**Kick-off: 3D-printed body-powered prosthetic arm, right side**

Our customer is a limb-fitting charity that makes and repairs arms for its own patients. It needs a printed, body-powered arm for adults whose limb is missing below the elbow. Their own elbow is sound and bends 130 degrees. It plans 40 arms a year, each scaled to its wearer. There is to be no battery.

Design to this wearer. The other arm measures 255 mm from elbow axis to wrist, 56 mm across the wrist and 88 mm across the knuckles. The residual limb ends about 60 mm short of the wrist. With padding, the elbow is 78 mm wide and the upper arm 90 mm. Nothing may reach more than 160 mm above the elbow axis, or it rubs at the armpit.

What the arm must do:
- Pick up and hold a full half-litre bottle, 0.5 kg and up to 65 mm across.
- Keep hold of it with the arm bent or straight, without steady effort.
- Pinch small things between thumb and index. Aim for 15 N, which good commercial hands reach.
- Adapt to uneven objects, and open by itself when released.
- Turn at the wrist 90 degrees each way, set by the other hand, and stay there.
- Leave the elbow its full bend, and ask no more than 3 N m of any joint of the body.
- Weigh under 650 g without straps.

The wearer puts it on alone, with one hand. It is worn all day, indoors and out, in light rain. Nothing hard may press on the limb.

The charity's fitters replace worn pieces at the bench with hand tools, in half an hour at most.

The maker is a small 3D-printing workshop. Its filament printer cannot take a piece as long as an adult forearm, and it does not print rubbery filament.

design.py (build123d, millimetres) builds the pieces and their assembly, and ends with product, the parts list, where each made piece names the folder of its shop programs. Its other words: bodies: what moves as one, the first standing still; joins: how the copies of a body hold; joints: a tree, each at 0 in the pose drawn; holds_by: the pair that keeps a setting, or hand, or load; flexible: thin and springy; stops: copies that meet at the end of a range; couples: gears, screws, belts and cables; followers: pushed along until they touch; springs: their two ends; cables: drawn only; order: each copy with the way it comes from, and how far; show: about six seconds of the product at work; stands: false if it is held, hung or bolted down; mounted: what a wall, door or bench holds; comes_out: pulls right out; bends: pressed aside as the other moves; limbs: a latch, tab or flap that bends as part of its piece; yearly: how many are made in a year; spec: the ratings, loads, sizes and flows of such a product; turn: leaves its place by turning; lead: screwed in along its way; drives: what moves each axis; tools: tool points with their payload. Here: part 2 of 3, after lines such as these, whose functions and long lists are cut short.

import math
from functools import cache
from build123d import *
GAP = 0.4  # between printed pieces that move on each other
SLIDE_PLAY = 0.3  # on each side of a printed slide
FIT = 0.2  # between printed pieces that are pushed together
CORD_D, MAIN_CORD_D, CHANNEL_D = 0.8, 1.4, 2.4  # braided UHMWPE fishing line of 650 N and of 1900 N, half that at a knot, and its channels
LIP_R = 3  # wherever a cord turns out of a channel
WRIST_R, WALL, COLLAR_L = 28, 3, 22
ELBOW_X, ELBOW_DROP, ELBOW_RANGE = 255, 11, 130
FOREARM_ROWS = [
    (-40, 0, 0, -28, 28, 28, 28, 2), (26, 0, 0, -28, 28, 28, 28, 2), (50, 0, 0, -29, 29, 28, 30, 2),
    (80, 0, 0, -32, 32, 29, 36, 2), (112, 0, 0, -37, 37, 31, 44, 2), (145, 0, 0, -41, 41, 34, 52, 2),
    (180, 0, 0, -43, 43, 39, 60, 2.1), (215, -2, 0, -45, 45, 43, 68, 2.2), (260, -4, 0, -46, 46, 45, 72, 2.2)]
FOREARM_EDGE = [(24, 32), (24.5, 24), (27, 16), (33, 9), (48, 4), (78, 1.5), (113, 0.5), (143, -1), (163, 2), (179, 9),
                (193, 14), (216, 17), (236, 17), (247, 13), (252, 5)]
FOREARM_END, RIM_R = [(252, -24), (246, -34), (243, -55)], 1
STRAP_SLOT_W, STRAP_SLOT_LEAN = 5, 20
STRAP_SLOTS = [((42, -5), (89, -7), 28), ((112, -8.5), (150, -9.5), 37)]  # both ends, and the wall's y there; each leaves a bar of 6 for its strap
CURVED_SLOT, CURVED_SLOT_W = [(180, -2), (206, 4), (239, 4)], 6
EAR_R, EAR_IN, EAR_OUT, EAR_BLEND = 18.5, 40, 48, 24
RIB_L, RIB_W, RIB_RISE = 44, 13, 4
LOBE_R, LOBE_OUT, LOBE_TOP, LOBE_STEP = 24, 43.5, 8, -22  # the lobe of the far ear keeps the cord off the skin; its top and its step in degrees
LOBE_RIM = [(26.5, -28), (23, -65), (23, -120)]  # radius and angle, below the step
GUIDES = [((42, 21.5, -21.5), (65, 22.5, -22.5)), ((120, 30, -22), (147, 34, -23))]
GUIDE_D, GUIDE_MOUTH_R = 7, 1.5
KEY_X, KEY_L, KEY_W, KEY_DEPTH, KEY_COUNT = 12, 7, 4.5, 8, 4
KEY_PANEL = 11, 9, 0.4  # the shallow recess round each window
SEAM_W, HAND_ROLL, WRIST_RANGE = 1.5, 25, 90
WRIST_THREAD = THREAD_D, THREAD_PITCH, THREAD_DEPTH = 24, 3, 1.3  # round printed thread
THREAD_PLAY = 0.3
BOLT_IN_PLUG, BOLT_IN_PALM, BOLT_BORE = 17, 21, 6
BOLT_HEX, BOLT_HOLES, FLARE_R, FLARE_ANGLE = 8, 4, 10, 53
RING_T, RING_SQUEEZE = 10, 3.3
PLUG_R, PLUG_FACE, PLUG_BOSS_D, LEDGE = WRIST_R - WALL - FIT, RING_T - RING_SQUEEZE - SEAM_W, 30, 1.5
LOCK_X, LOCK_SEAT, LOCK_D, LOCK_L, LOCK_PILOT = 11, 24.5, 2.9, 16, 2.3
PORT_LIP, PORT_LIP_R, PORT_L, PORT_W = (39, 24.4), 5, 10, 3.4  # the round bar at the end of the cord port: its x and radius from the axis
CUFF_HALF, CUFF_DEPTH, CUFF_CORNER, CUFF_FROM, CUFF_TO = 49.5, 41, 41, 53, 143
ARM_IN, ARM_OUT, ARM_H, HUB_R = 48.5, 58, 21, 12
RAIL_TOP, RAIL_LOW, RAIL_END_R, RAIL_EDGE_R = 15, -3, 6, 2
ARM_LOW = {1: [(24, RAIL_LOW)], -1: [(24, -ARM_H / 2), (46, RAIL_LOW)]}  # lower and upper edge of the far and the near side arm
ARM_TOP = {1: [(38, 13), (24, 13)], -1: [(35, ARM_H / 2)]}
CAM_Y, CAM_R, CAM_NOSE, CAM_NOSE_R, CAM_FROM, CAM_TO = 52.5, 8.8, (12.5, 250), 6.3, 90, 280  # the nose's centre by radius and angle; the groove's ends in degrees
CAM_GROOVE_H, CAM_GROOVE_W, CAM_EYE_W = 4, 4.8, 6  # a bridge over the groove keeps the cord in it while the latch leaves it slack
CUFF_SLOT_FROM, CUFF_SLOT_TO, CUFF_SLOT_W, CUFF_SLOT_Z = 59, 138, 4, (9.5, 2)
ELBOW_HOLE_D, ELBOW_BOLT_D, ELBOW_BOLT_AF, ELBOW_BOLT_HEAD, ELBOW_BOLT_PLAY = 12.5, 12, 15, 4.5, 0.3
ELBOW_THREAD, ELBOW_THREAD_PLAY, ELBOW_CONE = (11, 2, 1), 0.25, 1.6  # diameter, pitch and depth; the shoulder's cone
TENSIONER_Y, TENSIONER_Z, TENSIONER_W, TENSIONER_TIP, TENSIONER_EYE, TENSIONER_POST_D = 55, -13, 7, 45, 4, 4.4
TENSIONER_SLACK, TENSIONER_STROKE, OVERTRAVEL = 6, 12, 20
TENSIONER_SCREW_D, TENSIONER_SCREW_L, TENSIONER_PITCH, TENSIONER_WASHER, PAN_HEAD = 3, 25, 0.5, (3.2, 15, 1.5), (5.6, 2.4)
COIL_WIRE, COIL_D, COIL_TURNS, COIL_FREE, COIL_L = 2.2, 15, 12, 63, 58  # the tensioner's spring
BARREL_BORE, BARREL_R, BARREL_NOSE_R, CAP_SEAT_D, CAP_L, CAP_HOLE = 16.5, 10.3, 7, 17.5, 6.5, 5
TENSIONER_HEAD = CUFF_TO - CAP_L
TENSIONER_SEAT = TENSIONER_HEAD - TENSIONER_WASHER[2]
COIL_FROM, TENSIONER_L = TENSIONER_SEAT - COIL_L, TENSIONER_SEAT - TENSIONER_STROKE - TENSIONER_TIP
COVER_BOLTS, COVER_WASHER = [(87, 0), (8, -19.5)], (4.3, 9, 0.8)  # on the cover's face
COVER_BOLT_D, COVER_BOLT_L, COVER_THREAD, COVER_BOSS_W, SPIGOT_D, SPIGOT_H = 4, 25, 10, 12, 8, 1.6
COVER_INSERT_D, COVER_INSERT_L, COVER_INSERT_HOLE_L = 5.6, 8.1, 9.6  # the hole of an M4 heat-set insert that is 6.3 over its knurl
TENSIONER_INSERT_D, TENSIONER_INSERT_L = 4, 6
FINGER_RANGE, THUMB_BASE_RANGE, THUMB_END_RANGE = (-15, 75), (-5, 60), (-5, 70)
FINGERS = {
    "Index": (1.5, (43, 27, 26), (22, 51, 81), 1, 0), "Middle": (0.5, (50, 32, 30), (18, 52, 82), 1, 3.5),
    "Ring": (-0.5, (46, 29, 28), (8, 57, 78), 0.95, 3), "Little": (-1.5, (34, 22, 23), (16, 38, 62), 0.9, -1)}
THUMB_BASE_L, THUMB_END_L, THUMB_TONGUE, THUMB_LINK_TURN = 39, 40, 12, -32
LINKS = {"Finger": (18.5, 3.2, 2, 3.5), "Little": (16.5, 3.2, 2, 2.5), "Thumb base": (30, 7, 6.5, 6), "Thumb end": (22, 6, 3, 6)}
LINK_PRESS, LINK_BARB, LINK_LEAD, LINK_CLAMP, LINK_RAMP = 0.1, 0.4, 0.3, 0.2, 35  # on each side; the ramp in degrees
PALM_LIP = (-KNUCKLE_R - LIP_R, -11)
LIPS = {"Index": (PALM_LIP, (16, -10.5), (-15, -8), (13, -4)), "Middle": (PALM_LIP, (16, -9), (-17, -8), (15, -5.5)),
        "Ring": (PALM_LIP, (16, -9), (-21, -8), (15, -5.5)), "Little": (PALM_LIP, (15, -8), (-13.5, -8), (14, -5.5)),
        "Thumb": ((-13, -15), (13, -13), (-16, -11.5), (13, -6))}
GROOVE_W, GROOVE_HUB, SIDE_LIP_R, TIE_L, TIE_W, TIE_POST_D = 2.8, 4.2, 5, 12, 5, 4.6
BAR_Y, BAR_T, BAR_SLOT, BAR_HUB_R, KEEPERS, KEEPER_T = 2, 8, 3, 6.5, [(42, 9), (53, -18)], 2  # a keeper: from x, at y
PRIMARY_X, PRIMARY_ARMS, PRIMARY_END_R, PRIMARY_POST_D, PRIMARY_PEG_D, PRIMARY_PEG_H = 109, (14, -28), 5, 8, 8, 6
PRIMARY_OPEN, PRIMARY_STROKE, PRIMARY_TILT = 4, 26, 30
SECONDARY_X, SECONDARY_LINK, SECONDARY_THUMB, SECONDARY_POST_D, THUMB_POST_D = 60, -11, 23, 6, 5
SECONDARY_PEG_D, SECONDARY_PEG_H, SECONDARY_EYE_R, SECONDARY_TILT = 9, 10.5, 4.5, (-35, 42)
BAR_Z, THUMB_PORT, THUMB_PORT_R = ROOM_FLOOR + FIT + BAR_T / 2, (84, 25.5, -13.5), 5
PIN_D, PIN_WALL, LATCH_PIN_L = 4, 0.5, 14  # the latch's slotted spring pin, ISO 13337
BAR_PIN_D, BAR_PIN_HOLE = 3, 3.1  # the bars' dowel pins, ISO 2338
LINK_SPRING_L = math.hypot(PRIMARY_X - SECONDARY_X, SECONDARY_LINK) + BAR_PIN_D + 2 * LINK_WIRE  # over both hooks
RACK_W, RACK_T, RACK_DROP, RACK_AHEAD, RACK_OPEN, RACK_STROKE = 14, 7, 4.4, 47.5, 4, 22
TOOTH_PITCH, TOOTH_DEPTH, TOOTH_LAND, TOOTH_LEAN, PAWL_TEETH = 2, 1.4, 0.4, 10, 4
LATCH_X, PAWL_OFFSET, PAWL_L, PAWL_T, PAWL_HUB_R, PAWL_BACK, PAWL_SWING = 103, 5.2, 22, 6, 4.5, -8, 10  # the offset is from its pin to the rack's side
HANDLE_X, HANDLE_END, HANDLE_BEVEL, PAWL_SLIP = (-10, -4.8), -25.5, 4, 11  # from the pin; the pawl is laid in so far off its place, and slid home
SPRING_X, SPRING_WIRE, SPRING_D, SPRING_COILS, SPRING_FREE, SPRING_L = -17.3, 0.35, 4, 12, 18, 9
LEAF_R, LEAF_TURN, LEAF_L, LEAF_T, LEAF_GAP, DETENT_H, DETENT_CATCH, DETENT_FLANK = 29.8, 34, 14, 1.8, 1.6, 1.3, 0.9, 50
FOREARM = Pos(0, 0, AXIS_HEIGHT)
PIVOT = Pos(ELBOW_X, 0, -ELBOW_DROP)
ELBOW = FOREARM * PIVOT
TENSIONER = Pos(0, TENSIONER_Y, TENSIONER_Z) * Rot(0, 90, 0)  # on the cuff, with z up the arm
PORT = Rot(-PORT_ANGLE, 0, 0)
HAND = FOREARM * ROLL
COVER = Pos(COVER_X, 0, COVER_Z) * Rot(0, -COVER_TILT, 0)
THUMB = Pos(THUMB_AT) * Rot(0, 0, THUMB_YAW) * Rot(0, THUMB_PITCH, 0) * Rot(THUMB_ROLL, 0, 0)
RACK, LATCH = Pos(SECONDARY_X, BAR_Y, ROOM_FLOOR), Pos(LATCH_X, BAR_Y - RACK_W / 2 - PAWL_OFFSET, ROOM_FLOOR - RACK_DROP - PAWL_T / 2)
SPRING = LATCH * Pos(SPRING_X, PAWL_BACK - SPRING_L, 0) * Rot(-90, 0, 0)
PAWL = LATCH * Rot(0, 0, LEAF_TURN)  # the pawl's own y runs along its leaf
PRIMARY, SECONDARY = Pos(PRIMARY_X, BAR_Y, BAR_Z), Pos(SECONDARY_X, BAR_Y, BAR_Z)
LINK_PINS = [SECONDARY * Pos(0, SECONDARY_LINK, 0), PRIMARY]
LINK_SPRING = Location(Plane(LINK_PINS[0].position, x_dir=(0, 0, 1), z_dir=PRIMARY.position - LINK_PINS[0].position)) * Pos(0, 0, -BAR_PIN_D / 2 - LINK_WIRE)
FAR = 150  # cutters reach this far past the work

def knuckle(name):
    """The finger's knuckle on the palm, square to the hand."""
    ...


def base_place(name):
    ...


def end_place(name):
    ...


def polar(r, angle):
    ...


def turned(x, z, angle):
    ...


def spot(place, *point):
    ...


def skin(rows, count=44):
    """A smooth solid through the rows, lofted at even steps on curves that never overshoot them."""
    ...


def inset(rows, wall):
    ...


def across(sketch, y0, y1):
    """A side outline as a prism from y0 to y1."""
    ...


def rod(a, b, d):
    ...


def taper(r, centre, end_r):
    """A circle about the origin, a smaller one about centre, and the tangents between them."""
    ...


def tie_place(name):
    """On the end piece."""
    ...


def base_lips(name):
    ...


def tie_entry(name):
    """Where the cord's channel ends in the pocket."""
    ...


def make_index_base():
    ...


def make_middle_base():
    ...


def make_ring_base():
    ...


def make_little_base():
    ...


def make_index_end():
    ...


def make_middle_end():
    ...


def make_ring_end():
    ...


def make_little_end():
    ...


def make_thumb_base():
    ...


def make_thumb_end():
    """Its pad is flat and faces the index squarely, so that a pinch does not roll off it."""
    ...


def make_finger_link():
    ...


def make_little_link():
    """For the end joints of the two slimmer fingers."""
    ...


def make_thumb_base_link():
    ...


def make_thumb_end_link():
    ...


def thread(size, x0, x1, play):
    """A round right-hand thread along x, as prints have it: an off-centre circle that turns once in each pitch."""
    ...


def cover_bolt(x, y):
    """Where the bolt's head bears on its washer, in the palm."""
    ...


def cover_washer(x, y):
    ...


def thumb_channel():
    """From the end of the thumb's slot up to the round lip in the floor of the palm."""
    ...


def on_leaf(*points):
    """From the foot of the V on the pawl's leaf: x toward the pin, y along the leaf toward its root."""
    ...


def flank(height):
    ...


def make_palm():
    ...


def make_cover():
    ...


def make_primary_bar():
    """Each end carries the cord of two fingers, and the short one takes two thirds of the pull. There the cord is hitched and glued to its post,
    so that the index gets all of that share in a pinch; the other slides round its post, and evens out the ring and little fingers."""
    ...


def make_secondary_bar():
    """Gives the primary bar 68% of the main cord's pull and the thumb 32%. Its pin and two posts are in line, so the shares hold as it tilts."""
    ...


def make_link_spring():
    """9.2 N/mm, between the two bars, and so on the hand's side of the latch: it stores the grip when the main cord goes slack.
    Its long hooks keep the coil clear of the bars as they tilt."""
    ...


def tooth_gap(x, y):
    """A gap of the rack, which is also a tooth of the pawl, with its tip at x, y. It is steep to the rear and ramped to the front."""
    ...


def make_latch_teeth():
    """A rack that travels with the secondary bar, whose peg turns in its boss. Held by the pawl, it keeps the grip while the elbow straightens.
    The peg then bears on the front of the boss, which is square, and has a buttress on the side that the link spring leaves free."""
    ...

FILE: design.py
def make_latch_pawl():
    """Its handle lies below the skin and moves along the hand, so leaning on the hand does not work it.
    Pushed toward the wrist, it is on: the spring keeps it in the rack's teeth. Their ramps turn it out about its pin at any friction as the grip
    tightens, and their steep faces draw it in by 5 degrees. It is pushed off again while the bent elbow takes the load."""
    tip, root = PAWL_OFFSET + TOOTH_DEPTH - FIT, PAWL_OFFSET - FIT
    teeth = [tooth_gap((k - PAWL_TEETH / 2) * TOOTH_PITCH - PAWL_L + 0.1, tip) for k in range(PAWL_TEETH)]
    leaf = on_leaf((0, LEAF_L + 3.5), (0, flank(DETENT_H)), (-DETENT_H, 0), (0, -flank(DETENT_H)), (LEAF_T, -flank(DETENT_H)), (LEAF_T, LEAF_L))
    heel = on_leaf((LEAF_T + LEAF_GAP, LEAF_L), (LEAF_T + LEAF_GAP, LEAF_L - 4))
    plan = Plane.XY.rotated((0, 0, -LEAF_TURN))
    with BuildPart() as pawl:
        with BuildSketch(plan) as outline:
            Circle(PAWL_HUB_R)
            Polygon((0, PAWL_HUB_R), *(turned(x, root, PAWL_SWING) for x in (teeth[-1][2][0], teeth[0][1][0])), *leaf, *heel, (heel[1][0] + 3, PAWL_BACK),
                    (HANDLE_X[0], PAWL_BACK), (HANDLE_X[0], HANDLE_END), (HANDLE_X[1], HANDLE_END), (HANDLE_X[1], -PAWL_HUB_R), (0, -PAWL_HUB_R), align=None)
            fillet([outline.vertices().sort_by_distance(corner)[0] for corner in (leaf[0], (HANDLE_X[1], -PAWL_HUB_R))], 1)
            for tooth in teeth:
                Polygon(*tooth, align=None, rotation=PAWL_SWING)
            with Locations(*on_leaf((LEAF_T + LEAF_GAP / 2, LEAF_L))):
                Circle(LEAF_GAP / 2, mode=Mode.SUBTRACT)
            Circle((PIN_D + SLIDE_PLAY) / 2, mode=Mode.SUBTRACT)
        extrude(amount=PAWL_T / 2, both=True)
        handle = pawl.faces().sort_by(Axis((0, 0, 0), plan.y_dir))[0]
        chamfer(handle.edges().sort_by(Axis.Z)[0], HANDLE_BEVEL)
        fillet(pawl.edges().filter_by(Axis.Z).sort_by(Axis((0, 0, 0), plan.y_dir))[:2], 0.8)
    return pawl.part


def coil_spring(d, wire, length):
    with BuildPart() as spring:
        Cylinder(d / 2, length, align=(Align.CENTER, Align.CENTER, Align.MIN))
        Cylinder(d / 2 - wire, 2 * length, mode=Mode.SUBTRACT)
    return spring.part


def make_latch_spring():
    """Stainless wire; it presses with 1.3 N when the latch is on, and 2 N when it is off. It is dropped into its bore at its free length,
    and the pawl squeezes it as it slides home."""
    return coil_spring(SPRING_D, SPRING_WIRE, SPRING_L)


# ---------------------------------------------------------------- wrist

def thread_mouth(x, way):
    """The lead-in of a threaded hole that starts at x."""
    r = THREAD_D / 2 + THREAD_PLAY + 0.3
    return Solid.make_cone(r + 1, r - 3, 4, Plane((x - way, 0, 0), z_dir=(way, 0, 0)))


def key_places():
    return [Rot(360 * k / KEY_COUNT, 0, 0) * Pos(KEY_X, 0, WRIST_R - KEY_DEPTH) for k in range(KEY_COUNT)]


def key_seat():
    with BuildPart() as seat:
        Box(KEY_L + 2 * FIT, KEY_W + 2 * FIT, 2 * KEY_DEPTH, align=(Align.CENTER, Align.CENTER, Align.MIN))
    return seat.part


def flare(angle, clear=0):
    """x and radius on the trumpet mouth of the wrist bolt, over which the main cord turns toward its port."""
    out, along = polar(FLARE_R + clear, angle)
    return BOLT_IN_PLUG - polar(FLARE_R, FLARE_ANGLE)[1] + along, BOLT_BORE / 2 + FLARE_R - out


def make_wrist_bolt():
    with BuildPart() as bolt:
        add(thread(WRIST_THREAD, -BOLT_IN_PALM - 1, BOLT_IN_PLUG + 1, 0))
        with BuildSketch(mode=Mode.PRIVATE) as outline:
            tip, full, socket = THREAD_D / 2 - THREAD_DEPTH - 0.4, THREAD_D / 2 + 1, BOLT_HEX - BOLT_IN_PALM
            with BuildLine():
                ThreePointArc(flare(0), flare(FLARE_ANGLE / 2), flare(FLARE_ANGLE))
                Polyline(flare(FLARE_ANGLE), (BOLT_IN_PLUG, tip), (BOLT_IN_PLUG - full + tip, full), (full - tip - BOLT_IN_PALM, full), (-BOLT_IN_PALM, tip),
                         (-BOLT_IN_PALM, BOLT_BORE / 2), (socket, BOLT_BORE / 2), (socket, BOLT_BORE / 2 + 2), (socket + 2.5, BOLT_BORE / 2), flare(0))
            make_face()
        revolve(outline.sketch, Axis.X, mode=Mode.INTERSECT)
        with BuildSketch(Plane.YZ.offset(-BOLT_IN_PALM)):
            RegularPolygon(BOLT_HEX / 2 + FIT, 6, major_radius=False)
        extrude(amount=BOLT_HEX, mode=Mode.SUBTRACT)
        hole = rod((LOCK_X, 0, LOCK_SEAT - LOCK_L - 2), (LOCK_X, 0, THREAD_D), LOCK_D + FIT)  # the lock screw enters one of them
        add([PORT * Rot(360 * k / BOLT_HOLES, 0, 0) * hole for k in range(BOLT_HOLES)], mode=Mode.SUBTRACT)
    return bolt.part


def make_wrist_plug():
    with BuildPart() as plug:
        with BuildSketch() as outline:
            Polygon((0, 0), (BOLT_IN_PLUG - 1, 0), (BOLT_IN_PLUG - 1, THREAD_D / 2 - 3), (BOLT_IN_PLUG + 1, THREAD_D / 2 - 3), (COLLAR_L, THREAD_D / 2 + 2),
                    (COLLAR_L, PLUG_R), (PLUG_FACE, PLUG_R), (PLUG_FACE, PLUG_BOSS_D / 2), (0, PLUG_BOSS_D / 2), align=None)
            chamfer([v for v in outline.vertices() if v.Y == PLUG_R or (v.X == 0 and v.Y > 0)], 0.5)
        revolve(axis=Axis.X)
        add(thread(WRIST_THREAD, -1, BOLT_IN_PLUG, THREAD_PLAY), mode=Mode.SUBTRACT)
        add(thread_mouth(0, 1), mode=Mode.SUBTRACT)
        add([place * key_seat() for place in key_places()], mode=Mode.SUBTRACT)
        with Locations(PORT * Pos(LOCK_X, 0, LOCK_SEAT)):
            Cylinder(3.2, 5, align=(Align.CENTER, Align.CENTER, Align.MIN), mode=Mode.SUBTRACT)
            Cylinder(LOCK_PILOT / 2, 2 * LOCK_L, mode=Mode.SUBTRACT)
    return plug.part


def make_collar_key():
    """A tab of the plug in a window of the collar. Set in from outside, as the collar is printed closed"""
    with BuildPart() as key:
        Box(KEY_L, KEY_W, KEY_DEPTH - FIT, align=(Align.CENTER, Align.CENTER, Align.MIN))
        chamfer(key.edges().group_by(Axis.Z)[0], 0.4)
    return key.part


def make_friction_ring():
    """Neoprene sponge, drawn as cut. Plug and palm squeeze it by 25 to 40%, and it keeps the wrist's setting."""
    with BuildPart() as ring:
        with BuildSketch():
            Circle(PLUG_R - 0.3)
            Circle(PLUG_BOSS_D / 2 + 0.5, mode=Mode.SUBTRACT)
        extrude(amount=RING_T)
    return ring.part


# ---------------------------------------------------------------- forearm, cuff and what they carry

def elbow_bolt_place(side):
    """On the ear's outer face, with x into the ear."""
    return Pos(0, side * EAR_OUT, 0) * Rot(0, 0, -90 * side)


def elbow_cone():
    """A bolt's shoulder, from its shank down to the root of its thread, and the seat that it is screwed into."""
    return Solid.make_cone(ELBOW_BOLT_D / 2, ELBOW_BOLT_D / 2 - ELBOW_CONE, ELBOW_CONE, Plane.YZ)


def ear(side):
    """From the elbow axis. The far ear has a stepped lobe."""
    with BuildPart() as plate:
        with BuildSketch(Plane.XZ.offset(-side * EAR_IN)):
            Circle(EAR_R)
        extrude(amount=-side * (EAR_OUT - EAR_IN))
        if side > 0:
            rim = [polar(*point) for point in LOBE_RIM]
            with BuildSketch(Plane.XZ.offset(-EAR_IN)):
                with BuildLine():
                    CenterArc((0, 0), LOBE_R, LOBE_STEP, LOBE_TOP - LOBE_STEP)
                    Polyline(polar(LOBE_R, LOBE_TOP), (0, 10), (2 - EAR_R, 0), rim[-1])
                    ThreePointArc(*rim)
                    Line(rim[0], polar(LOBE_R, LOBE_STEP))
                make_face()
            extrude(amount=EAR_IN - LOBE_OUT)
    return plate.part


def limb_room():
    """The inside of the shell. The wall thickens gently toward each ear, so that no step meets the skin."""
    with BuildPart() as room:
        add(skin(inset([(-41, *FOREARM_ROWS[0][1:]), *FOREARM_ROWS[1:-1], (ELBOW_X + 10, *FOREARM_ROWS[-1][1:])], WALL)))
        for side in (1, -1):
            with Locations(PIVOT * Pos(0, side * EAR_IN, 0) * Rot(-90 * side, 0, 0)):
                Cone(EAR_R + 1, EAR_R + EAR_BLEND, WALL + 1, align=(Align.CENTER, Align.CENTER, Align.MIN), mode=Mode.SUBTRACT)
    return room.part


def cord_port():
    """A slot through the wall. The main cord touches only the round bar at its end, which hands it on in line with the first guide."""
    with BuildSketch() as side:
        with Locations(PORT_LIP):
            Rectangle(PORT_L, 4 * PORT_LIP_R, align=(Align.MAX, Align.CENTER))
            Circle(PORT_LIP_R, mode=Mode.SUBTRACT)
    return across(side.sketch, -PORT_W / 2, PORT_W / 2)


def cord_guide(a, b):
    """A tube with both mouths rounded."""
    with BuildPart() as guide:
        add(rod(a, b, GUIDE_D))
        add(rod(a, b, CHANNEL_D), mode=Mode.SUBTRACT)
        fillet(guide.edges().filter_by(GeomType.CIRCLE).group_by(SortBy.RADIUS)[0], GUIDE_MOUTH_R)
    return guide.part


def make_forearm():
    """This one is too long for the filament printer, so it is sintered
    in its formed shape, from the wearer's own rows, and its straps draw it in over the padding"""
    with BuildPart() as arm:
        add(skin(FOREARM_ROWS))
        # on the far side, for the cord: two guides, and the port's bar
        add([cord_guide(a, b) for a, b in GUIDES])
        with Locations(PORT * Pos(PORT_LIP[0], 0, PORT_LIP[1])):
            Cylinder(PORT_LIP_R, GUIDE_D - 1, rotation=(90, 0, 0))
        add(limb_room(), mode=Mode.SUBTRACT)
        split(bisect_by=Plane.YZ)
        with BuildSketch(Plane.XZ):
            with BuildLine():
                Spline(*FOREARM_EDGE)
                Line(FOREARM_EDGE[-1], FOREARM_END[0])
                ThreePointArc(*FOREARM_END)
                Polyline(FOREARM_END[-1], (2 * FAR, FOREARM_END[-1][1]), (2 * FAR, FAR), (FOREARM_EDGE[0][0], FAR), FOREARM_EDGE[0])
            make_face()
        extrude(amount=FAR, both=True, mode=Mode.SUBTRACT)
        fillet([edge for edge in arm.edges(Select.NEW) if edge.length > 2 * EAR_R], RIM_R)  # the rim, but for its short runs at the ears
        with BuildSketch(Plane.YZ.offset(COLLAR_L)):  # the ledge that the plug stops on
            Circle(WRIST_R - WALL / 2)
            Circle(WRIST_R - WALL - LEDGE, mode=Mode.SUBTRACT)
        extrude(amount=LEDGE)
        for side in (1, -1):
            add(PIVOT * ear(side))
            with BuildSketch(mode=Mode.PRIVATE) as rib:
                with Locations((-RIB_L / 2, RIB_RISE)):
                    SlotOverall(RIB_L, RIB_W)
            add(PIVOT * across(rib.sketch, side * (EAR_OUT - 4.5), side * EAR_OUT))
            for a, b, y in STRAP_SLOTS:
                middle = (Vector(a) + Vector(b)) / 2
                with BuildSketch(Pos(middle.X, side * y, middle.Y) * Rot(90 - side * STRAP_SLOT_LEAN, 0, 0)):
                    SlotCenterPoint((0, 0), Vector(b) - middle, STRAP_SLOT_W)
                extrude(amount=10, both=True, mode=Mode.SUBTRACT)
        with BuildSketch(Plane.XZ):
            SlotArc(Edge.make_three_point_arc(*CURVED_SLOT), CURVED_SLOT_W)
        extrude(amount=EAR_OUT - 1, both=True, mode=Mode.SUBTRACT)
        nut = thread(ELBOW_THREAD, -0.5, EAR_OUT - EAR_IN + 1.5, ELBOW_THREAD_PLAY)
        for cutter in (nut, elbow_cone()):
            add([PIVOT * elbow_bolt_place(side) * cutter for side in (1, -1)], mode=Mode.SUBTRACT)
        add(PORT * cord_port(), mode=Mode.SUBTRACT)
        # collar: four windows, each in a shallow panel, and the lock screw's
        add([place * key_seat() for place in key_places()], mode=Mode.SUBTRACT)
        with BuildPart(mode=Mode.SUBTRACT):
            with Locations(*key_places()):
                Box(*KEY_PANEL[:2], 2 * KEY_DEPTH, align=(Align.CENTER, Align.CENTER, Align.MIN))
            Cylinder(WRIST_R - KEY_PANEL[2], FAR, rotation=(0, 90, 0), mode=Mode.SUBTRACT)
        add(PORT * rod((LOCK_X, 0, 0), (LOCK_X, 0, FAR), 6.4), mode=Mode.SUBTRACT)
    return arm.part


def on_nose(r, angle):
    return tuple(a + b for a, b in zip(polar(*CAM_NOSE), polar(r, angle)))


def cam_groove():
    """Its flanks lean out, as the cord comes in at a slant."""
    side = CAM_NOSE[1] - math.degrees(math.acos((CAM_R - CAM_NOSE_R) / CAM_NOSE[0]))
    with BuildLine() as path:
        CenterArc((0, 0), CAM_R, CAM_FROM, side - CAM_FROM)
        Line(polar(CAM_R, side), on_nose(CAM_NOSE_R, side))
        CenterArc(polar(*CAM_NOSE), CAM_NOSE_R, side, CAM_TO - side)
        PolarLine(on_nose(CAM_NOSE_R, CAM_TO), 20, CAM_TO + 90)
    with BuildPart() as groove:
        with BuildSketch(Plane.XY.rotated((0, -CAM_FROM, 0))):
            with Locations((CAM_R, CAM_Y)):
                floor, top = MAIN_CORD_D / 2 + 0.1, CAM_GROOVE_W / 2
                Polygon((0, -floor), (CAM_GROOVE_H, -top), (CAM_GROOVE_H, top), (0, floor), align=None)
        sweep(path=Plane.XZ.offset(-CAM_Y) * path.wire())
    return groove.part


def make_cuff():
    """PETG, warmed in hot water and fitted to the upper arm."""
    with BuildPart() as cuff:
        with BuildSketch(Plane.YZ.offset(CUFF_FROM)):
            with Locations((0, -CUFF_DEPTH)):
                RectangleRounded(2 * CUFF_HALF, FAR, CUFF_CORNER, align=(Align.CENTER, Align.MIN))
            with Locations((0, RAIL_TOP)):
                Rectangle(FAR, FAR, align=(Align.CENTER, Align.MIN), mode=Mode.SUBTRACT)
        extrude(amount=CUFF_TO - CUFF_FROM)
        fillet(cuff.edges().filter_by(Axis.Y).group_by(Axis.Z)[-1].group_by(Axis.X)[-1], RAIL_END_R)
        for side in (1, -1):
            # side arm and strap rail in one
            with BuildPart():
                with BuildSketch(Plane.XZ.offset(-side * ARM_IN)) as outline:
                    Polygon((0, -ARM_H / 2), *ARM_LOW[side], (CUFF_TO, RAIL_LOW), (CUFF_TO, RAIL_TOP),
                            (CUFF_FROM, RAIL_TOP), *ARM_TOP[side], (0, ARM_H / 2), align=None)
                    fillet(outline.vertices().group_by(Axis.X)[-1], RAIL_END_R)
                    Circle(HUB_R)
                    if side > 0:
                        rim = CAM_NOSE_R + HUB_R - CAM_R
                        add(taper(HUB_R, polar(*CAM_NOSE), rim))
                        Polygon((0, 0), on_nose(rim, 305), ARM_LOW[side][0], ARM_TOP[side][-1], (0, HUB_R), align=None)
                rail = extrude(amount=-side * (ARM_OUT - ARM_IN))
                fillet(rail.faces().sort_by(Axis.Y)[-1 if side > 0 else 0].edges(), RAIL_EDGE_R)
        with BuildSketch(Plane.XZ.offset(-ARM_IN)):
            with Locations(polar(*CAM_NOSE)):
                RectangleRounded(CAM_EYE_W, CAM_NOSE_R + CAM_GROOVE_H + 2, 2, align=(Align.CENTER, Align.MAX))
        extrude(amount=ARM_IN + 1 - ARM_OUT)
        # the tensioner's barrel, and the web that ties it to the rail
        with BuildSketch(Plane.XY.offset(TENSIONER_Z)):
            with Locations((0, TENSIONER_Y)):
                Polygon((CUFF_FROM, 0), (CUFF_TO, 0), (CUFF_TO, BARREL_R), (COIL_FROM - 3, BARREL_R), (CUFF_FROM, BARREL_NOSE_R), align=None)
        revolve(axis=Axis((0, TENSIONER_Y, TENSIONER_Z), (1, 0, 0)))
        with Locations((CUFF_FROM, ARM_OUT, TENSIONER_Z - 2)):
            Box(CUFF_TO - CUFF_FROM, 20, 2 + RAIL_LOW + RAIL_END_R - TENSIONER_Z, align=(Align.MIN, Align.MAX, Align.MIN))
        with BuildSketch(Plane.YZ.offset(CUFF_FROM)):  # the hollow for the upper arm
            with Locations((0, WALL - CUFF_DEPTH)):
                RectangleRounded(2 * (CUFF_HALF - WALL), FAR, CUFF_CORNER - WALL, align=(Align.CENTER, Align.MIN))
        extrude(amount=CUFF_TO - CUFF_FROM, mode=Mode.SUBTRACT)
        with Locations(TENSIONER * Pos(0, 0, COIL_FROM)):
            channel = TENSIONER_W + 2 * SLIDE_PLAY
            Box(channel, channel, COIL_FROM - CUFF_FROM, align=(Align.CENTER, Align.CENTER, Align.MAX), mode=Mode.SUBTRACT)
        with Locations(TENSIONER * Pos(0, 0, CUFF_TO)):
            CounterBoreHole(BARREL_BORE / 2, CAP_SEAT_D / 2, CAP_L, CUFF_TO - COIL_FROM)
        for side, levels in ((1, CUFF_SLOT_Z[:1]), (-1, CUFF_SLOT_Z)):
            with BuildSketch(Plane.XZ):
                with Locations(*(((CUFF_SLOT_FROM + CUFF_SLOT_TO) / 2, z) for z in levels)):
                    SlotOverall(CUFF_SLOT_TO - CUFF_SLOT_FROM, CUFF_SLOT_W)
            extrude(amount=-side * FAR, mode=Mode.SUBTRACT)
        add(cam_groove(), mode=Mode.SUBTRACT)
        add(rod((0, -FAR, 0), (0, FAR, 0), ELBOW_HOLE_D), mode=Mode.SUBTRACT)
    return cuff.part


def make_elbow_bolt():
    """Its conical shoulder is screwed tight into the ear, and the cuff's arm turns on its shank; the thread ends short of the wearer's skin.
    Only the main cord loads it: 275 N at most, 4.5 from the seat, which is 13 MPa in the thread."""
    shank, length, (d, _, depth) = ARM_OUT - EAR_OUT + ELBOW_BOLT_PLAY, EAR_OUT - EAR_IN - 0.3, ELBOW_THREAD
    with BuildPart() as bolt:
        add(thread(ELBOW_THREAD, -0.5, length + 0.5, 0))
        with BuildSketch(mode=Mode.PRIVATE) as tip:
            Polygon((-1, 0), (length, 0), (length, d / 2 - depth - 0.2), (length - 2, d / 2 - depth + 1.8), (-1, d / 2 + 1), align=None)
        revolve(tip.sketch, Axis.X, mode=Mode.INTERSECT)
        add([elbow_cone(), rod((0, 0, 0), (-shank, 0, 0), ELBOW_BOLT_D)])
        with BuildSketch(Plane.YZ.offset(-shank)):
            corners = RegularPolygon(ELBOW_BOLT_AF / 2, 6, major_radius=False).vertices()
            fillet(corners, 3)
        extrude(amount=-ELBOW_BOLT_HEAD)
        fillet(bolt.faces().sort_by(Axis.X)[0].edges(), 1.2)
    return bolt.part

def make_tensioner_pin():
    """Square, so that the screw draws it without turning it. The main cord is looped round the post in its nose, and the loop passes the channel."""
    with BuildPart() as pin:
        Box(TENSIONER_L, TENSIONER_W, TENSIONER_W, align=(Align.MIN, Align.CENTER, Align.CENTER))
        chamfer(pin.faces().sort_by(Axis.X)[0].edges().filter_by(Axis.Y), 2)
        chamfer(pin.faces().sort_by(Axis.X)[-1].edges(), 0.5)
        with Locations((TENSIONER_EYE, 0, 0)):
            Cylinder(TENSIONER_W / 2 + MAIN_CORD_D, CHANNEL_D, rotation=(90, 0, 0), mode=Mode.SUBTRACT)
            Cylinder(TENSIONER_POST_D / 2, CHANNEL_D, rotation=(90, 0, 0))
        add(rod((TENSIONER_L, 0, 0), (TENSIONER_L - TENSIONER_SCREW_L, 0, 0), TENSIONER_SCREW_D + GAP), mode=Mode.SUBTRACT)
        add(rod((TENSIONER_L, 0, 0), (TENSIONER_L - TENSIONER_INSERT_L - 1, 0, 0), TENSIONER_INSERT_D), mode=Mode.SUBTRACT)
    return pin.part


def make_tensioner_spring():
    """Under the screw's washer, round the pin. It gives from 47 N on, by 9.5 N/mm, so the elbow bends on once the hand has shut."""
    return coil_spring(COIL_D, COIL_WIRE, COIL_L)


def make_spring_cap():
    """Pressed home by thumb against the spring, and glued. The washer rests on it, and a driver reaches the screw through it."""
    with BuildPart() as cap:
        Cylinder((CAP_SEAT_D - FIT) / 2, CAP_L, align=(Align.CENTER, Align.CENTER, Align.MIN))
        chamfer(cap.edges().filter_by(GeomType.CIRCLE), 0.2)
        with Locations(Rot(180, 0, 0)):
            CounterBoreHole(CAP_HOLE / 2, PAN_HEAD[0] / 2 + GAP, PAN_HEAD[1] + SLIDE_PLAY)
    return cap.part


# ---------------------------------------------------------------- bought fasteners

def cap_screw(d, length, head_d, key):
    with BuildPart() as part:
        Cylinder(d / 2, length, align=(Align.CENTER, Align.CENTER, Align.MAX))
        Cylinder(head_d / 2, d, align=(Align.CENTER, Align.CENTER, Align.MIN))
        chamfer([part.edges().filter_by(GeomType.CIRCLE).sort_by(Axis.Z)[k] for k in (0, -1)], 0.1 * d)
        with BuildSketch(Plane.XY.offset(d)):
            RegularPolygon(key / 2, 6, major_radius=False)
        extrude(amount=-0.55 * d, mode=Mode.SUBTRACT)
    return part.part


def insert(d, hole, length):
    """Drawn at the size of its hole; the knurl melts into the wall."""
    with BuildPart() as part:
        Cylinder(hole / 2, length, align=(Align.CENTER, Align.CENTER, Align.MAX))
        Hole(d / 2)
    return part.part


def washer(bore, outside, thickness):
    with BuildPart() as part:
        Cylinder(outside / 2, thickness, align=(Align.CENTER, Align.CENTER, Align.MIN))
        Cylinder(bore / 2, FAR, mode=Mode.SUBTRACT)
    return part.part


def make_cover_washer():
    return washer(*COVER_WASHER)


def make_tensioner_washer():
    return washer(*TENSIONER_WASHER)


def make_cover_insert():
    return insert(COVER_BOLT_D, COVER_INSERT_D, COVER_INSERT_L)


def make_tensioner_insert():
    return insert(TENSIONER_SCREW_D, TENSIONER_INSERT_D, TENSIONER_INSERT_L)


def make_cover_bolt():
    return cap_screw(COVER_BOLT_D, COVER_BOLT_L, 7, 3)


def pan_screw(d, length, point, head_d, head_h):
    """With a cross recess; point is the radius and the length of its tip."""
    with BuildPart() as part:
        with BuildSketch(Plane.XZ):
            Polygon((0, -length), (point[0], -length), (d / 2, point[1] - length), (d / 2, 0),
                    (head_d / 2, 0), (head_d / 2, head_h - 1), (head_d / 2 - 1, head_h), (0, head_h), align=None)
        revolve()
        with Locations((0, 0, head_h)):
            Box(3, 0.7, 2.6, mode=Mode.SUBTRACT)
            Box(0.7, 3, 2.6, mode=Mode.SUBTRACT)
    return part.part


def make_tensioner_screw():
    return pan_screw(TENSIONER_SCREW_D, TENSIONER_SCREW_L, (1.15, 0.35), *PAN_HEAD)


def make_lock_screw():
    return pan_screw(LOCK_D, LOCK_L, (0.3, 2.3), *PAN_HEAD)


def spring_pin(length):
    """Slotted, and drawn as it sits in its hole."""
    with BuildPart() as pin:
        Cylinder(PIN_D / 2, length)
        chamfer(pin.edges().filter_by(GeomType.CIRCLE), 0.25)
        Cylinder(PIN_D / 2 - PIN_WALL, FAR, mode=Mode.SUBTRACT)
        Box(0.3, PIN_D, FAR, align=(Align.CENTER, Align.MIN, Align.CENTER), mode=Mode.SUBTRACT)
    return pin.part


def make_latch_pin():
    return spring_pin(LATCH_PIN_L)


def make_bar_pin():
    """Stainless. It slips into its hole and is glued, so that it does not wedge the bar's layers apart."""
    with BuildPart() as pin:
        Cylinder(BAR_PIN_D / 2, BAR_T, align=(Align.CENTER, Align.CENTER, Align.MIN))
        chamfer(pin.edges().filter_by(GeomType.CIRCLE), 0.1 * BAR_PIN_D)
    return pin.part


if __name__ == "__main__":
    finger_link, little_link, collar_key, bolt_washer = make_finger_link(), make_little_link(), make_collar_key(), make_cover_washer()
    link_places = [*(knuckle(name) for name in FINGERS), *(end_place(name) for name in ("Index", "Middle"))]
    elbow_bolt, cover_screw, cover_insert, bar_pin = make_elbow_bolt(), make_cover_bolt(), make_cover_insert(), make_bar_pin()
    assembly = Compound(children=[
        ELBOW * make_cuff(),  # Cuff-1
        ELBOW * Pos(TENSIONER_TIP, TENSIONER_Y, TENSIONER_Z) * make_tensioner_pin(),  # Tensioner pin-1
        ELBOW * TENSIONER * Pos(0, 0, TENSIONER_TIP + TENSIONER_L) * make_tensioner_insert(),  # Tensioner insert-1
        ELBOW * TENSIONER * Pos(0, 0, COIL_FROM) * make_tensioner_spring(),  # Tensioner spring-1
        ELBOW * TENSIONER * Pos(0, 0, TENSIONER_SEAT) * make_tensioner_washer(),  # Tensioner washer-1
        ELBOW * TENSIONER * Pos(0, 0, TENSIONER_HEAD) * make_tensioner_screw(),  # Tensioner screw-1
        ELBOW * TENSIONER * Pos(0, 0, TENSIONER_HEAD) * make_spring_cap(),  # Spring cap-1
        FOREARM * make_forearm(),  # Forearm-1
        *[ELBOW * elbow_bolt_place(side) * elbow_bolt for side in (1, -1)],  # Elbow bolt
        FOREARM * make_wrist_plug(),  # Wrist plug-1
        *[FOREARM * place * collar_key for place in key_places()],  # Collar key
        FOREARM * make_wrist_bolt(),  # Wrist bolt-1
        FOREARM * PORT * Pos(LOCK_X, 0, LOCK_SEAT) * make_lock_screw(),  # Lock screw-1
        FOREARM * Pos(PLUG_FACE + RING_SQUEEZE / 3, 0, 0) * Rot(0, -90, 0) * make_friction_ring(),  # Friction ring-1
        HAND * make_palm(),  # Palm-1
        HAND * COVER * make_cover(),  # Cover-1
        *[HAND * COVER * Pos(x, y, SPIGOT_H) * Rot(180, 0, 0) * cover_insert for x, y in COVER_BOLTS],  # Cover insert
        *[HAND * cover_washer(x, y) * bolt_washer for x, y in COVER_BOLTS],  # Cover washer
        *[HAND * cover_bolt(x, y) * cover_screw for x, y in COVER_BOLTS],  # Cover bolt
        HAND * PRIMARY * make_primary_bar(),  # Primary bar-1
        HAND * SECONDARY * make_secondary_bar(),  # Secondary bar-1
        HAND * LINK_SPRING * make_link_spring(),  # Link spring-1
        *[HAND * place * Pos(0, 0, -BAR_T / 2) * bar_pin for place in LINK_PINS],  # Bar pin
        HAND * RACK * make_latch_teeth(),  # Latch teeth-1
        HAND * PAWL * make_latch_pawl(),  # Latch pawl-1
        HAND * SPRING * make_latch_spring(),  # Latch spring-1
        HAND * LATCH * make_latch_pin(),  # Latch pin-1
        HAND * base_place("Index") * make_index_base(),  # Index base-1
        HAND * base_place("Middle") * make_middle_base(),  # Middle base-1
        HAND * base_place("Ring") * make_ring_base(),  # Ring base-1
        HAND * base_place("Little") * make_little_base(),  # Little base-1
        HAND * end_place("Index") * make_index_end(),  # Index end-1
        HAND * end_place("Middle") * make_middle_end(),  # Middle end-1
        HAND * end_place("Ring") * make_ring_end(),  # Ring end-1
        HAND * end_place("Little") * make_little_end(),  # Little end-1
        HAND * base_place("Thumb") * make_thumb_base(),  # Thumb base-1
        HAND * end_place("Thumb") * make_thumb_end(),  # Thumb end-1
        *[HAND * place * finger_link for place in link_places],  # Finger link
        *[HAND * end_place(name) * little_link for name in ("Ring", "Little")],  # Little link
        HAND * THUMB * Rot(0, THUMB_LINK_TURN, 0) * make_thumb_base_link(),  # Thumb base link-1
        HAND * end_place("Thumb") * make_thumb_end_link(),  # Thumb end link-1
    ])


# ---------------------------------------------------------------- cords and motion

def take_up(name, angles):
    """The cord that a digit gives up as it curls: at each joint it cuts the corner, from one lip to the next."""
    first, second, _ = (0, 0, 0) if name == "Thumb" else FINGERS[name][2]
    return sum(math.dist(behind, turned(*ahead, -bend)) - math.dist(behind, turned(*ahead, -bend - angle)) - (LIP_R + CORD_D / 2) * math.radians(angle)
               for behind, ahead, bend, angle in zip(LIPS[name][::2], LIPS[name][1::2], (first, second - first), angles))


# Knuckle and end joint with the empty hand shut: the index meets the thumb's pad, the middle finger keeps beside it, and the other two curl on to the palm.
CLOSED = {"Thumb": (16, 2), "Index": (30, 4), "Middle": (28, 15), "Ring": (66, 57), "Little": (67, 70)}
CLOSED_STRETCH, CLOSED_OVERTRAVEL = 11, 13  # of the link spring and the tensioner's, with the elbow fully bent
PULL = {name: take_up(name, angles) for name, angles in CLOSED.items()}
PRIMARY_TURN = math.degrees(math.asin(((PULL["Ring"] + PULL["Little"]) / 2 - PULL["Index"]) / (PRIMARY_ARMS[0] - PRIMARY_ARMS[1])))
PRIMARY_TRAVEL = PULL["Index"] + polar(PRIMARY_ARMS[0], PRIMARY_TURN)[1]
SECONDARY_TURN = math.degrees(math.asin((PRIMARY_TRAVEL + CLOSED_STRETCH - PULL["Thumb"]) / (SECONDARY_THUMB - SECONDARY_LINK)))
RACK_TRAVEL = PULL["Thumb"] + polar(SECONDARY_THUMB, SECONDARY_TURN)[1]
LAST_CLICK = ELBOW_RANGE * (1 - RACK_TRAVEL % TOOTH_PITCH / RACK_TRAVEL)  # the elbow's angle when the rack rests on the latch
DIGITS = [*FINGERS, "Thumb"]
ROOT_LINK = {**{name: f"Finger link-{k + 1}" for k, name in enumerate(FINGERS)}, "Thumb": "Thumb base link-1"}
END_LINK = {"Index": "Finger link-5", "Middle": "Finger link-6", "Ring": "Little link-1", "Little": "Little link-2", "Thumb": "Thumb end link-1"}


def at(place, *point):
    return [round(v, 2) for v in spot(place, *(point or (0, 0, 0)))]


def way(place, *direction):
    return [round(v, 5) for v in spot(place, *direction) - place.position]


def cord(d, *points):
    """A braided line through (body, place, point), heading at each point between its neighbours."""
    spots = [spot(place, *point) for _, place, point in points]
    runs = [(b - a).normalized() / (b - a).length ** 0.5 for a, b in zip(spots, spots[1:])]
    heads = [(a + b).normalized() for a, b in zip([runs[0], *runs], [*runs, runs[-1]])]
    return {"d": d, "finish": "black plastic",
            "through": [[body, [round(v, 2) for v in p], [round(v, 3) for v in h]] for (body, _, _), p, h in zip(points, spots, heads)]}


def along(a, b, *shares):
    return [Vector(a) + (Vector(b) - Vector(a)) * share for share in shares]


def on_lip(lip, angle=90):
    x, z = polar(LIP_R + CORD_D / 2 + 0.1, angle)
    return lip[0] + x, 0, lip[1] + z


def digit_way(name):
    """From the post in the tip to the digit's root."""
    end, base = (f"{name.lower()} end", HAND * end_place(name)), (f"{name.lower()} base", HAND * base_place(name))
    (first, second), last = base_lips(name), LIPS[name][3]
    return [(*end, spot(tie_place(name), -TIE_POST_D / 2, 0, -2)), (*end, (tie_entry(name) + on_lip(last)) / 2), *((*end, on_lip(last, angle)) for angle in (90, 115)),
            *((*base, on_lip(second, angle)) for angle in (65, 90)), (*base, on_lip(first))]


def finger_cord(outer, inner, post):
    """From one fingertip round a post of the primary bar to the next."""
    side = math.copysign(1, post)
    loop = [polar((PRIMARY_POST_D + CORD_D) / 2 + 0.1, angle) for angle in range(90, 271, 36)]
    out, back = ([*digit_way(name), *(("palm", HAND * knuckle(name), on_lip((x, PALM_LIP[1]))) for x in (PALM_LIP[0] + 0.5, PALM_LIP[0] - 2))] for name in (outer, inner))
    return cord(CORD_D, *out, *(("primary bar", HAND * PRIMARY, (x, post + side * y, 0)) for x, y in loop), *back[::-1])


def at_post(y, d):
    """Where a cord's loop leaves a post of the secondary bar: d is the post's diameter and the cord's, negative to the rear."""
    return "secondary bar", HAND * SECONDARY, (d / 2, y, 0)


def thumb_cord():
    lip = [Vector(THUMB_PORT) + (x, 0, z) for x, z in (polar(THUMB_PORT_R + CORD_D, angle) for angle in (30, 70, 110))]
    return cord(CORD_D, *digit_way("Thumb"), *(("palm", HAND, point) for point in (*along(*thumb_channel(), 0, 0.3, 0.8), *lip)),
                at_post(SECONDARY_THUMB, THUMB_POST_D + CORD_D))


def main_cord():
    """From the secondary bar through the wrist, out of the port, through two guides and round the cuff's cam to the tensioner."""
    port = [(PORT_LIP[0] + x, PORT_LIP[1] + r) for x, r in (polar(PORT_LIP_R + MAIN_CORD_D / 2, angle) for angle in (141, 118, 95))]
    bends = [(0, 0), *(flare(angle, MAIN_CORD_D / 2) for angle in (FLARE_ANGLE / 4, FLARE_ANGLE / 2, FLARE_ANGLE - 2)), *port]
    cam = [(body, on_nose(CAM_NOSE_R + MAIN_CORD_D / 2, angle)) for body, angle in (("forearm", 262), ("cuff", 278))]
    return cord(MAIN_CORD_D, at_post(0, -SECONDARY_POST_D - MAIN_CORD_D), ("rack", HAND * SECONDARY, (-RACK_W / 2, 0, 0)),
                ("palm", HAND, (BOLT_IN_PALM + 4, 0.5, -1)),
                *(("forearm", FOREARM * PORT, (x, 0, r)) for x, r in bends),
                *(("forearm", FOREARM, point) for guide in GUIDES for point in along(*guide, 0.1, 0.5, 1)),
                *((body, ELBOW, (x, CAM_Y, z)) for body, (x, z) in cam),
                *((body, ELBOW * TENSIONER, (drop, 0, TENSIONER_TIP + x)) for body, drop, x in (("spring seat", 1, -8), ("tensioner pin", 0, 1))))


def digit_joints(name):
    digit, ranges = name.lower(), (THUMB_BASE_RANGE, THUMB_END_RANGE) if name == "Thumb" else (FINGER_RANGE, FINGER_RANGE)
    return [{"name": f"{digit} {joint}", "type": "hinge", "on": on, "moves": f"{digit} {moves}",
             "at": at(HAND * place), "axis": way(HAND * place, 0, 1, 0), "range": list(span), "flexes": rubber}
            for joint, on, moves, place, span, rubber in (("knuckle", "palm", "base", base_place(name), ranges[0], ROOT_LINK[name]),
                                                         ("end joint", f"{digit} base", "end", end_place(name), ranges[1], END_LINK[name]))]


def digit_steps(name):
    """The end goes over the base's tongue. A block lays the digit against its stops, where the windows line up, and a punch with a shoulder
    pushes each wetted link in from the side until the barbs close behind its middle anchor"""
    links = [END_LINK[name]] if name == "Thumb" else [END_LINK[name], ROOT_LINK[name]]
    return {"group": name.lower(), "steps": [
        {"put": [f"{name} base-1"]}, {"put": [f"{name} end-1"], "from": way(HAND * end_place(name), 1, 0, 0), "travel": 30},
        {"put": links, "from": way(HAND * end_place(name), 0, 1, 0), "travel": 30}]}


def made(name, material, finish="#dea482 plastic"):
    return {"folder": name.lower().replace(" ", "_"), "material": material, "finish": finish}


KEYS = [f"Collar key-{k + 1}" for k in range(KEY_COUNT)]
RAMP_X, RAMP_Z = polar(1, LINK_RAMP)

product = {
    "name": "Thermoform version",
    "yearly": 40,
    "pieces": {
        **{name: made(name, "PETG") for name in ("Cuff", "Tensioner pin", "Spring cap", "Wrist plug", "Collar key", "Wrist bolt", "Palm", "Cover", "Primary bar", "Secondary bar",
                                                 "Latch teeth", "Latch pawl", *(f"{digit} {part}" for digit in DIGITS for part in ("base", "end")))},
        "Forearm": made("Forearm", "PA12"),
        "Elbow bolt": made("Elbow bolt", "PA12", "#dfe0cd plastic"),
        **{f"{name} link": made(f"{name} link", "rubber", "#d49670 rubber") for name in LINKS},
        "Latch spring": made("Latch spring", "stainless steel 304", "stainless steel"),
        "Link spring": {**made("Link spring", "spring steel", "zinc steel"), "flexible": True},  # the pins stretch it by its preload
        "Tensioner spring": made("Tensioner spring", "spring steel", "zinc steel"),
        "Friction ring": made("Friction ring", "foam", "black rubber"),
        "Cover insert": {"bought": f"heat-set insert M{COVER_BOLT_D} x {COVER_INSERT_L}, knurl 6.3, for a {COVER_INSERT_D} hole", "material": "brass", "finish": "brass",
                         "grams": 1.1, "threads": [{"male": False, "d": COVER_BOLT_D, "pitch": 0.7, "from": [0, 0, 0], "to": [0, 0, -COVER_INSERT_L]}]},
        "Tensioner insert": {"bought": f"INSERT M{TENSIONER_SCREW_D}x{TENSIONER_INSERT_L}"},
        "Cover bolt": {"bought": f"ISO4762 M{COVER_BOLT_D}x{COVER_BOLT_L}"},
        "Cover washer": {"bought": f"ISO7089 M{COVER_BOLT_D}"},
        "Tensioner screw": {"bought": f"ISO7045 M{TENSIONER_SCREW_D}x{TENSIONER_SCREW_L}"},
        "Tensioner washer": {"bought": "mudguard washer {} x {} x {}".format(*TENSIONER_WASHER), "material": "stainless steel 304", "finish": "stainless steel", "grams": 2},
        "Lock screw": {"bought": f"TAPPING {LOCK_D}x{LOCK_L}"},
        "Latch pin": {"bought": f"slotted spring pin ISO 13337 {PIN_D} x {LATCH_PIN_L}, light duty, stainless", "material": "stainless steel 304", "finish": "stainless steel",
                      "grams": 0.6, "flexible": True},
        "Bar pin": {"bought": f"ISO2338 {BAR_PIN_D}x{BAR_T}", "material": "stainless steel 304", "finish": "stainless steel"}},
    "bodies": {
        "cuff": ["Cuff-1", "Spring cap-1", "Tensioner spring-1"],
        "spring seat": ["Tensioner washer-1"], "tensioner screw": ["Tensioner screw-1"], "tensioner pin": ["Tensioner pin-1", "Tensioner insert-1"],
        "forearm": ["Forearm-1", "Elbow bolt-1", "Elbow bolt-2", "Wrist plug-1", *KEYS, "Wrist bolt-1", "Lock screw-1", "Friction ring-1"],
        "palm": ["Palm-1", "Cover-1", "Latch pin-1", "Latch spring-1", *(f"Cover {part}-{k}" for part in ("insert", "washer", "bolt") for k in (1, 2)), *ROOT_LINK.values()],
        "primary bar": ["Primary bar-1", "Bar pin-2"], "secondary bar": ["Secondary bar-1", "Bar pin-1", "Link spring-1"],
        "rack": ["Latch teeth-1"], "latch pawl": ["Latch pawl-1"],
        **{f"{name.lower()} base": [f"{name} base-1"] for name in DIGITS},
        **{f"{name.lower()} end": [f"{name} end-1", END_LINK[name]] for name in DIGITS}},
    "joins": [
        ["Latch pin-1", "Palm-1", "press"], ["Spring cap-1", "Cuff-1", "glue"],
        ["Bar pin-1", "Secondary bar-1", "glue"], ["Bar pin-2", "Primary bar-1", "glue"],  # instant glue, as on the knots
        ["Wrist plug-1", "Forearm-1", "glue"], ["Friction ring-1", "Wrist plug-1", "glue"], *([key, "Wrist plug-1", "glue"] for key in KEYS),
        *([f"Elbow bolt-{k}", "Forearm-1", "glue"] for k in (1, 2)),  # a thread lock for plastics, which a spanner undoes
        # the knurled inserts are melted in with an iron
        ["Tensioner insert-1", "Tensioner pin-1", "press"], ["Cover insert-1", "Cover-1", "press"], ["Cover insert-2", "Cover-1", "press"],
        [ROOT_LINK["Thumb"], "Palm-1", "press"],  # the fingers' links are shut in between palm and cover
        *([links[name], f"{name} base-1", "snap"] for name in DIGITS for links in (ROOT_LINK, END_LINK)),  # behind the barbs in the tongues
        *([END_LINK[name], f"{name} end-1", "press"] for name in DIGITS)],
    "joints": [
        {"name": "elbow", "type": "hinge", "on": "cuff", "moves": "forearm", "at": at(ELBOW), "axis": [0, 1, 0],
         "range": [0, ELBOW_RANGE], "holds_by": "hand"},  # a free hinge: the wearer's own elbow moves it, holds it and ends its range
        {"name": "latch", "type": "hinge", "on": "palm", "moves": "latch pawl", "at": at(HAND * LATCH), "axis": way(HAND, 0, 0, -1),
         "range": [0, PAWL_SWING], "holds_by": ["latch detent", "Palm-1"]},
        {"name": "overtravel", "type": "slide", "on": "cuff", "moves": "spring seat", "at": at(ELBOW * TENSIONER, 0, 0, TENSIONER_SEAT),
         "axis": [-1, 0, 0], "range": [0, OVERTRAVEL]},
        {"name": "tensioner screw", "type": "hinge", "on": "spring seat", "moves": "tensioner screw", "at": at(ELBOW * TENSIONER, 0, 0, TENSIONER_HEAD),
         "axis": [-1, 0, 0], "range": [360 * travel / TENSIONER_PITCH for travel in (-TENSIONER_SLACK, TENSIONER_STROKE)]},
        # drawn in, the tensioner takes up the knots' set; let out, it opens the hand to its stops, 90 between the tips; further out, its pin comes off the screw
        {"name": "tensioner", "type": "slide", "on": "spring seat", "moves": "tensioner pin", "at": at(ELBOW * TENSIONER, 0, 0, COIL_FROM - 5),
         "axis": [1, 0, 0], "range": [-TENSIONER_SLACK, TENSIONER_STROKE]},
        # the wrist is set within this range; turned on, it shuts its seam one way and unscrews the other
        {"name": "wrist", "type": "screw", "on": "forearm", "moves": "palm", "at": at(FOREARM), "axis": [1, 0, 0], "pitch": THREAD_PITCH,
         "range": [-WRIST_RANGE, WRIST_RANGE], "holds_by": ["Friction ring-1", "Palm-1"], "comes_out": True},
        {"name": "rack", "type": "slide", "on": "palm", "moves": "rack", "at": at(HAND * RACK, 0, 0, -RACK_DROP - RACK_T / 2), "axis": [1, 0, 0], "range": [-RACK_OPEN, RACK_STROKE]},
        {"name": "secondary bar", "type": "hinge", "on": "rack", "moves": "secondary bar", "at": at(HAND * RACK), "axis": way(HAND, 0, 0, -1),
         "range": list(SECONDARY_TILT)},
        {"name": "primary bar", "type": "turn-slide", "on": "palm", "moves": "primary bar", "at": at(HAND * PRIMARY, 0, PRIMARY_ARMS[0], -(BAR_T + PRIMARY_PEG_H) / 2),
         "axis": [1, 0, 0], "about": way(HAND, 0, 0, -1), "range": {"slide": [-PRIMARY_OPEN, PRIMARY_STROKE], "turn": [-PRIMARY_TILT, PRIMARY_TILT]}},
        *(joint for name in DIGITS for joint in digit_joints(name))],
    "limbs": [{"name": "latch detent", "of": "Latch pawl-1", "box": [[-LEAF_R - 3, -3, -PAWL_T], [LEAF_T + LEAF_GAP / 2 - LEAF_R, LEAF_L, PAWL_T]],
               "at": at(HAND * PAWL, LEAF_T / 2 - LEAF_R, LEAF_L, 0), "axis": way(HAND, 0, 0, 1), "range": [0, 4.5]}],
    "followers": [{"joint": "latch detent", "between": ["latch detent", "Palm-1"], "toward": -1}],
    "springs": [
        {"copy": "Latch spring-1", "from": ["palm", at(HAND * SPRING)], "to": ["latch pawl", at(HAND * SPRING, 0, 0, SPRING_L)]},
        {"copy": "Link spring-1", "from": ["secondary bar", at(HAND * LINK_SPRING)], "to": ["primary bar", at(HAND * LINK_SPRING, 0, 0, LINK_SPRING_L)]},
        {"copy": "Tensioner spring-1", "from": ["cuff", at(ELBOW * TENSIONER, 0, 0, COIL_FROM)], "to": ["spring seat", at(ELBOW * TENSIONER, 0, 0, TENSIONER_SEAT)]}],
    "stops": [*({"joint": "latch", "at": end, "between": ["Latch pawl-1", copy]} for end, copy in ((0, "Palm-1"), (PAWL_SWING, "Latch teeth-1"))),
              {"joint": "overtravel", "at": 0, "between": ["Tensioner washer-1", "Spring cap-1"]},
              {"joint": "tensioner", "at": TENSIONER_STROKE, "between": ["Tensioner pin-1", "Tensioner washer-1"]}],
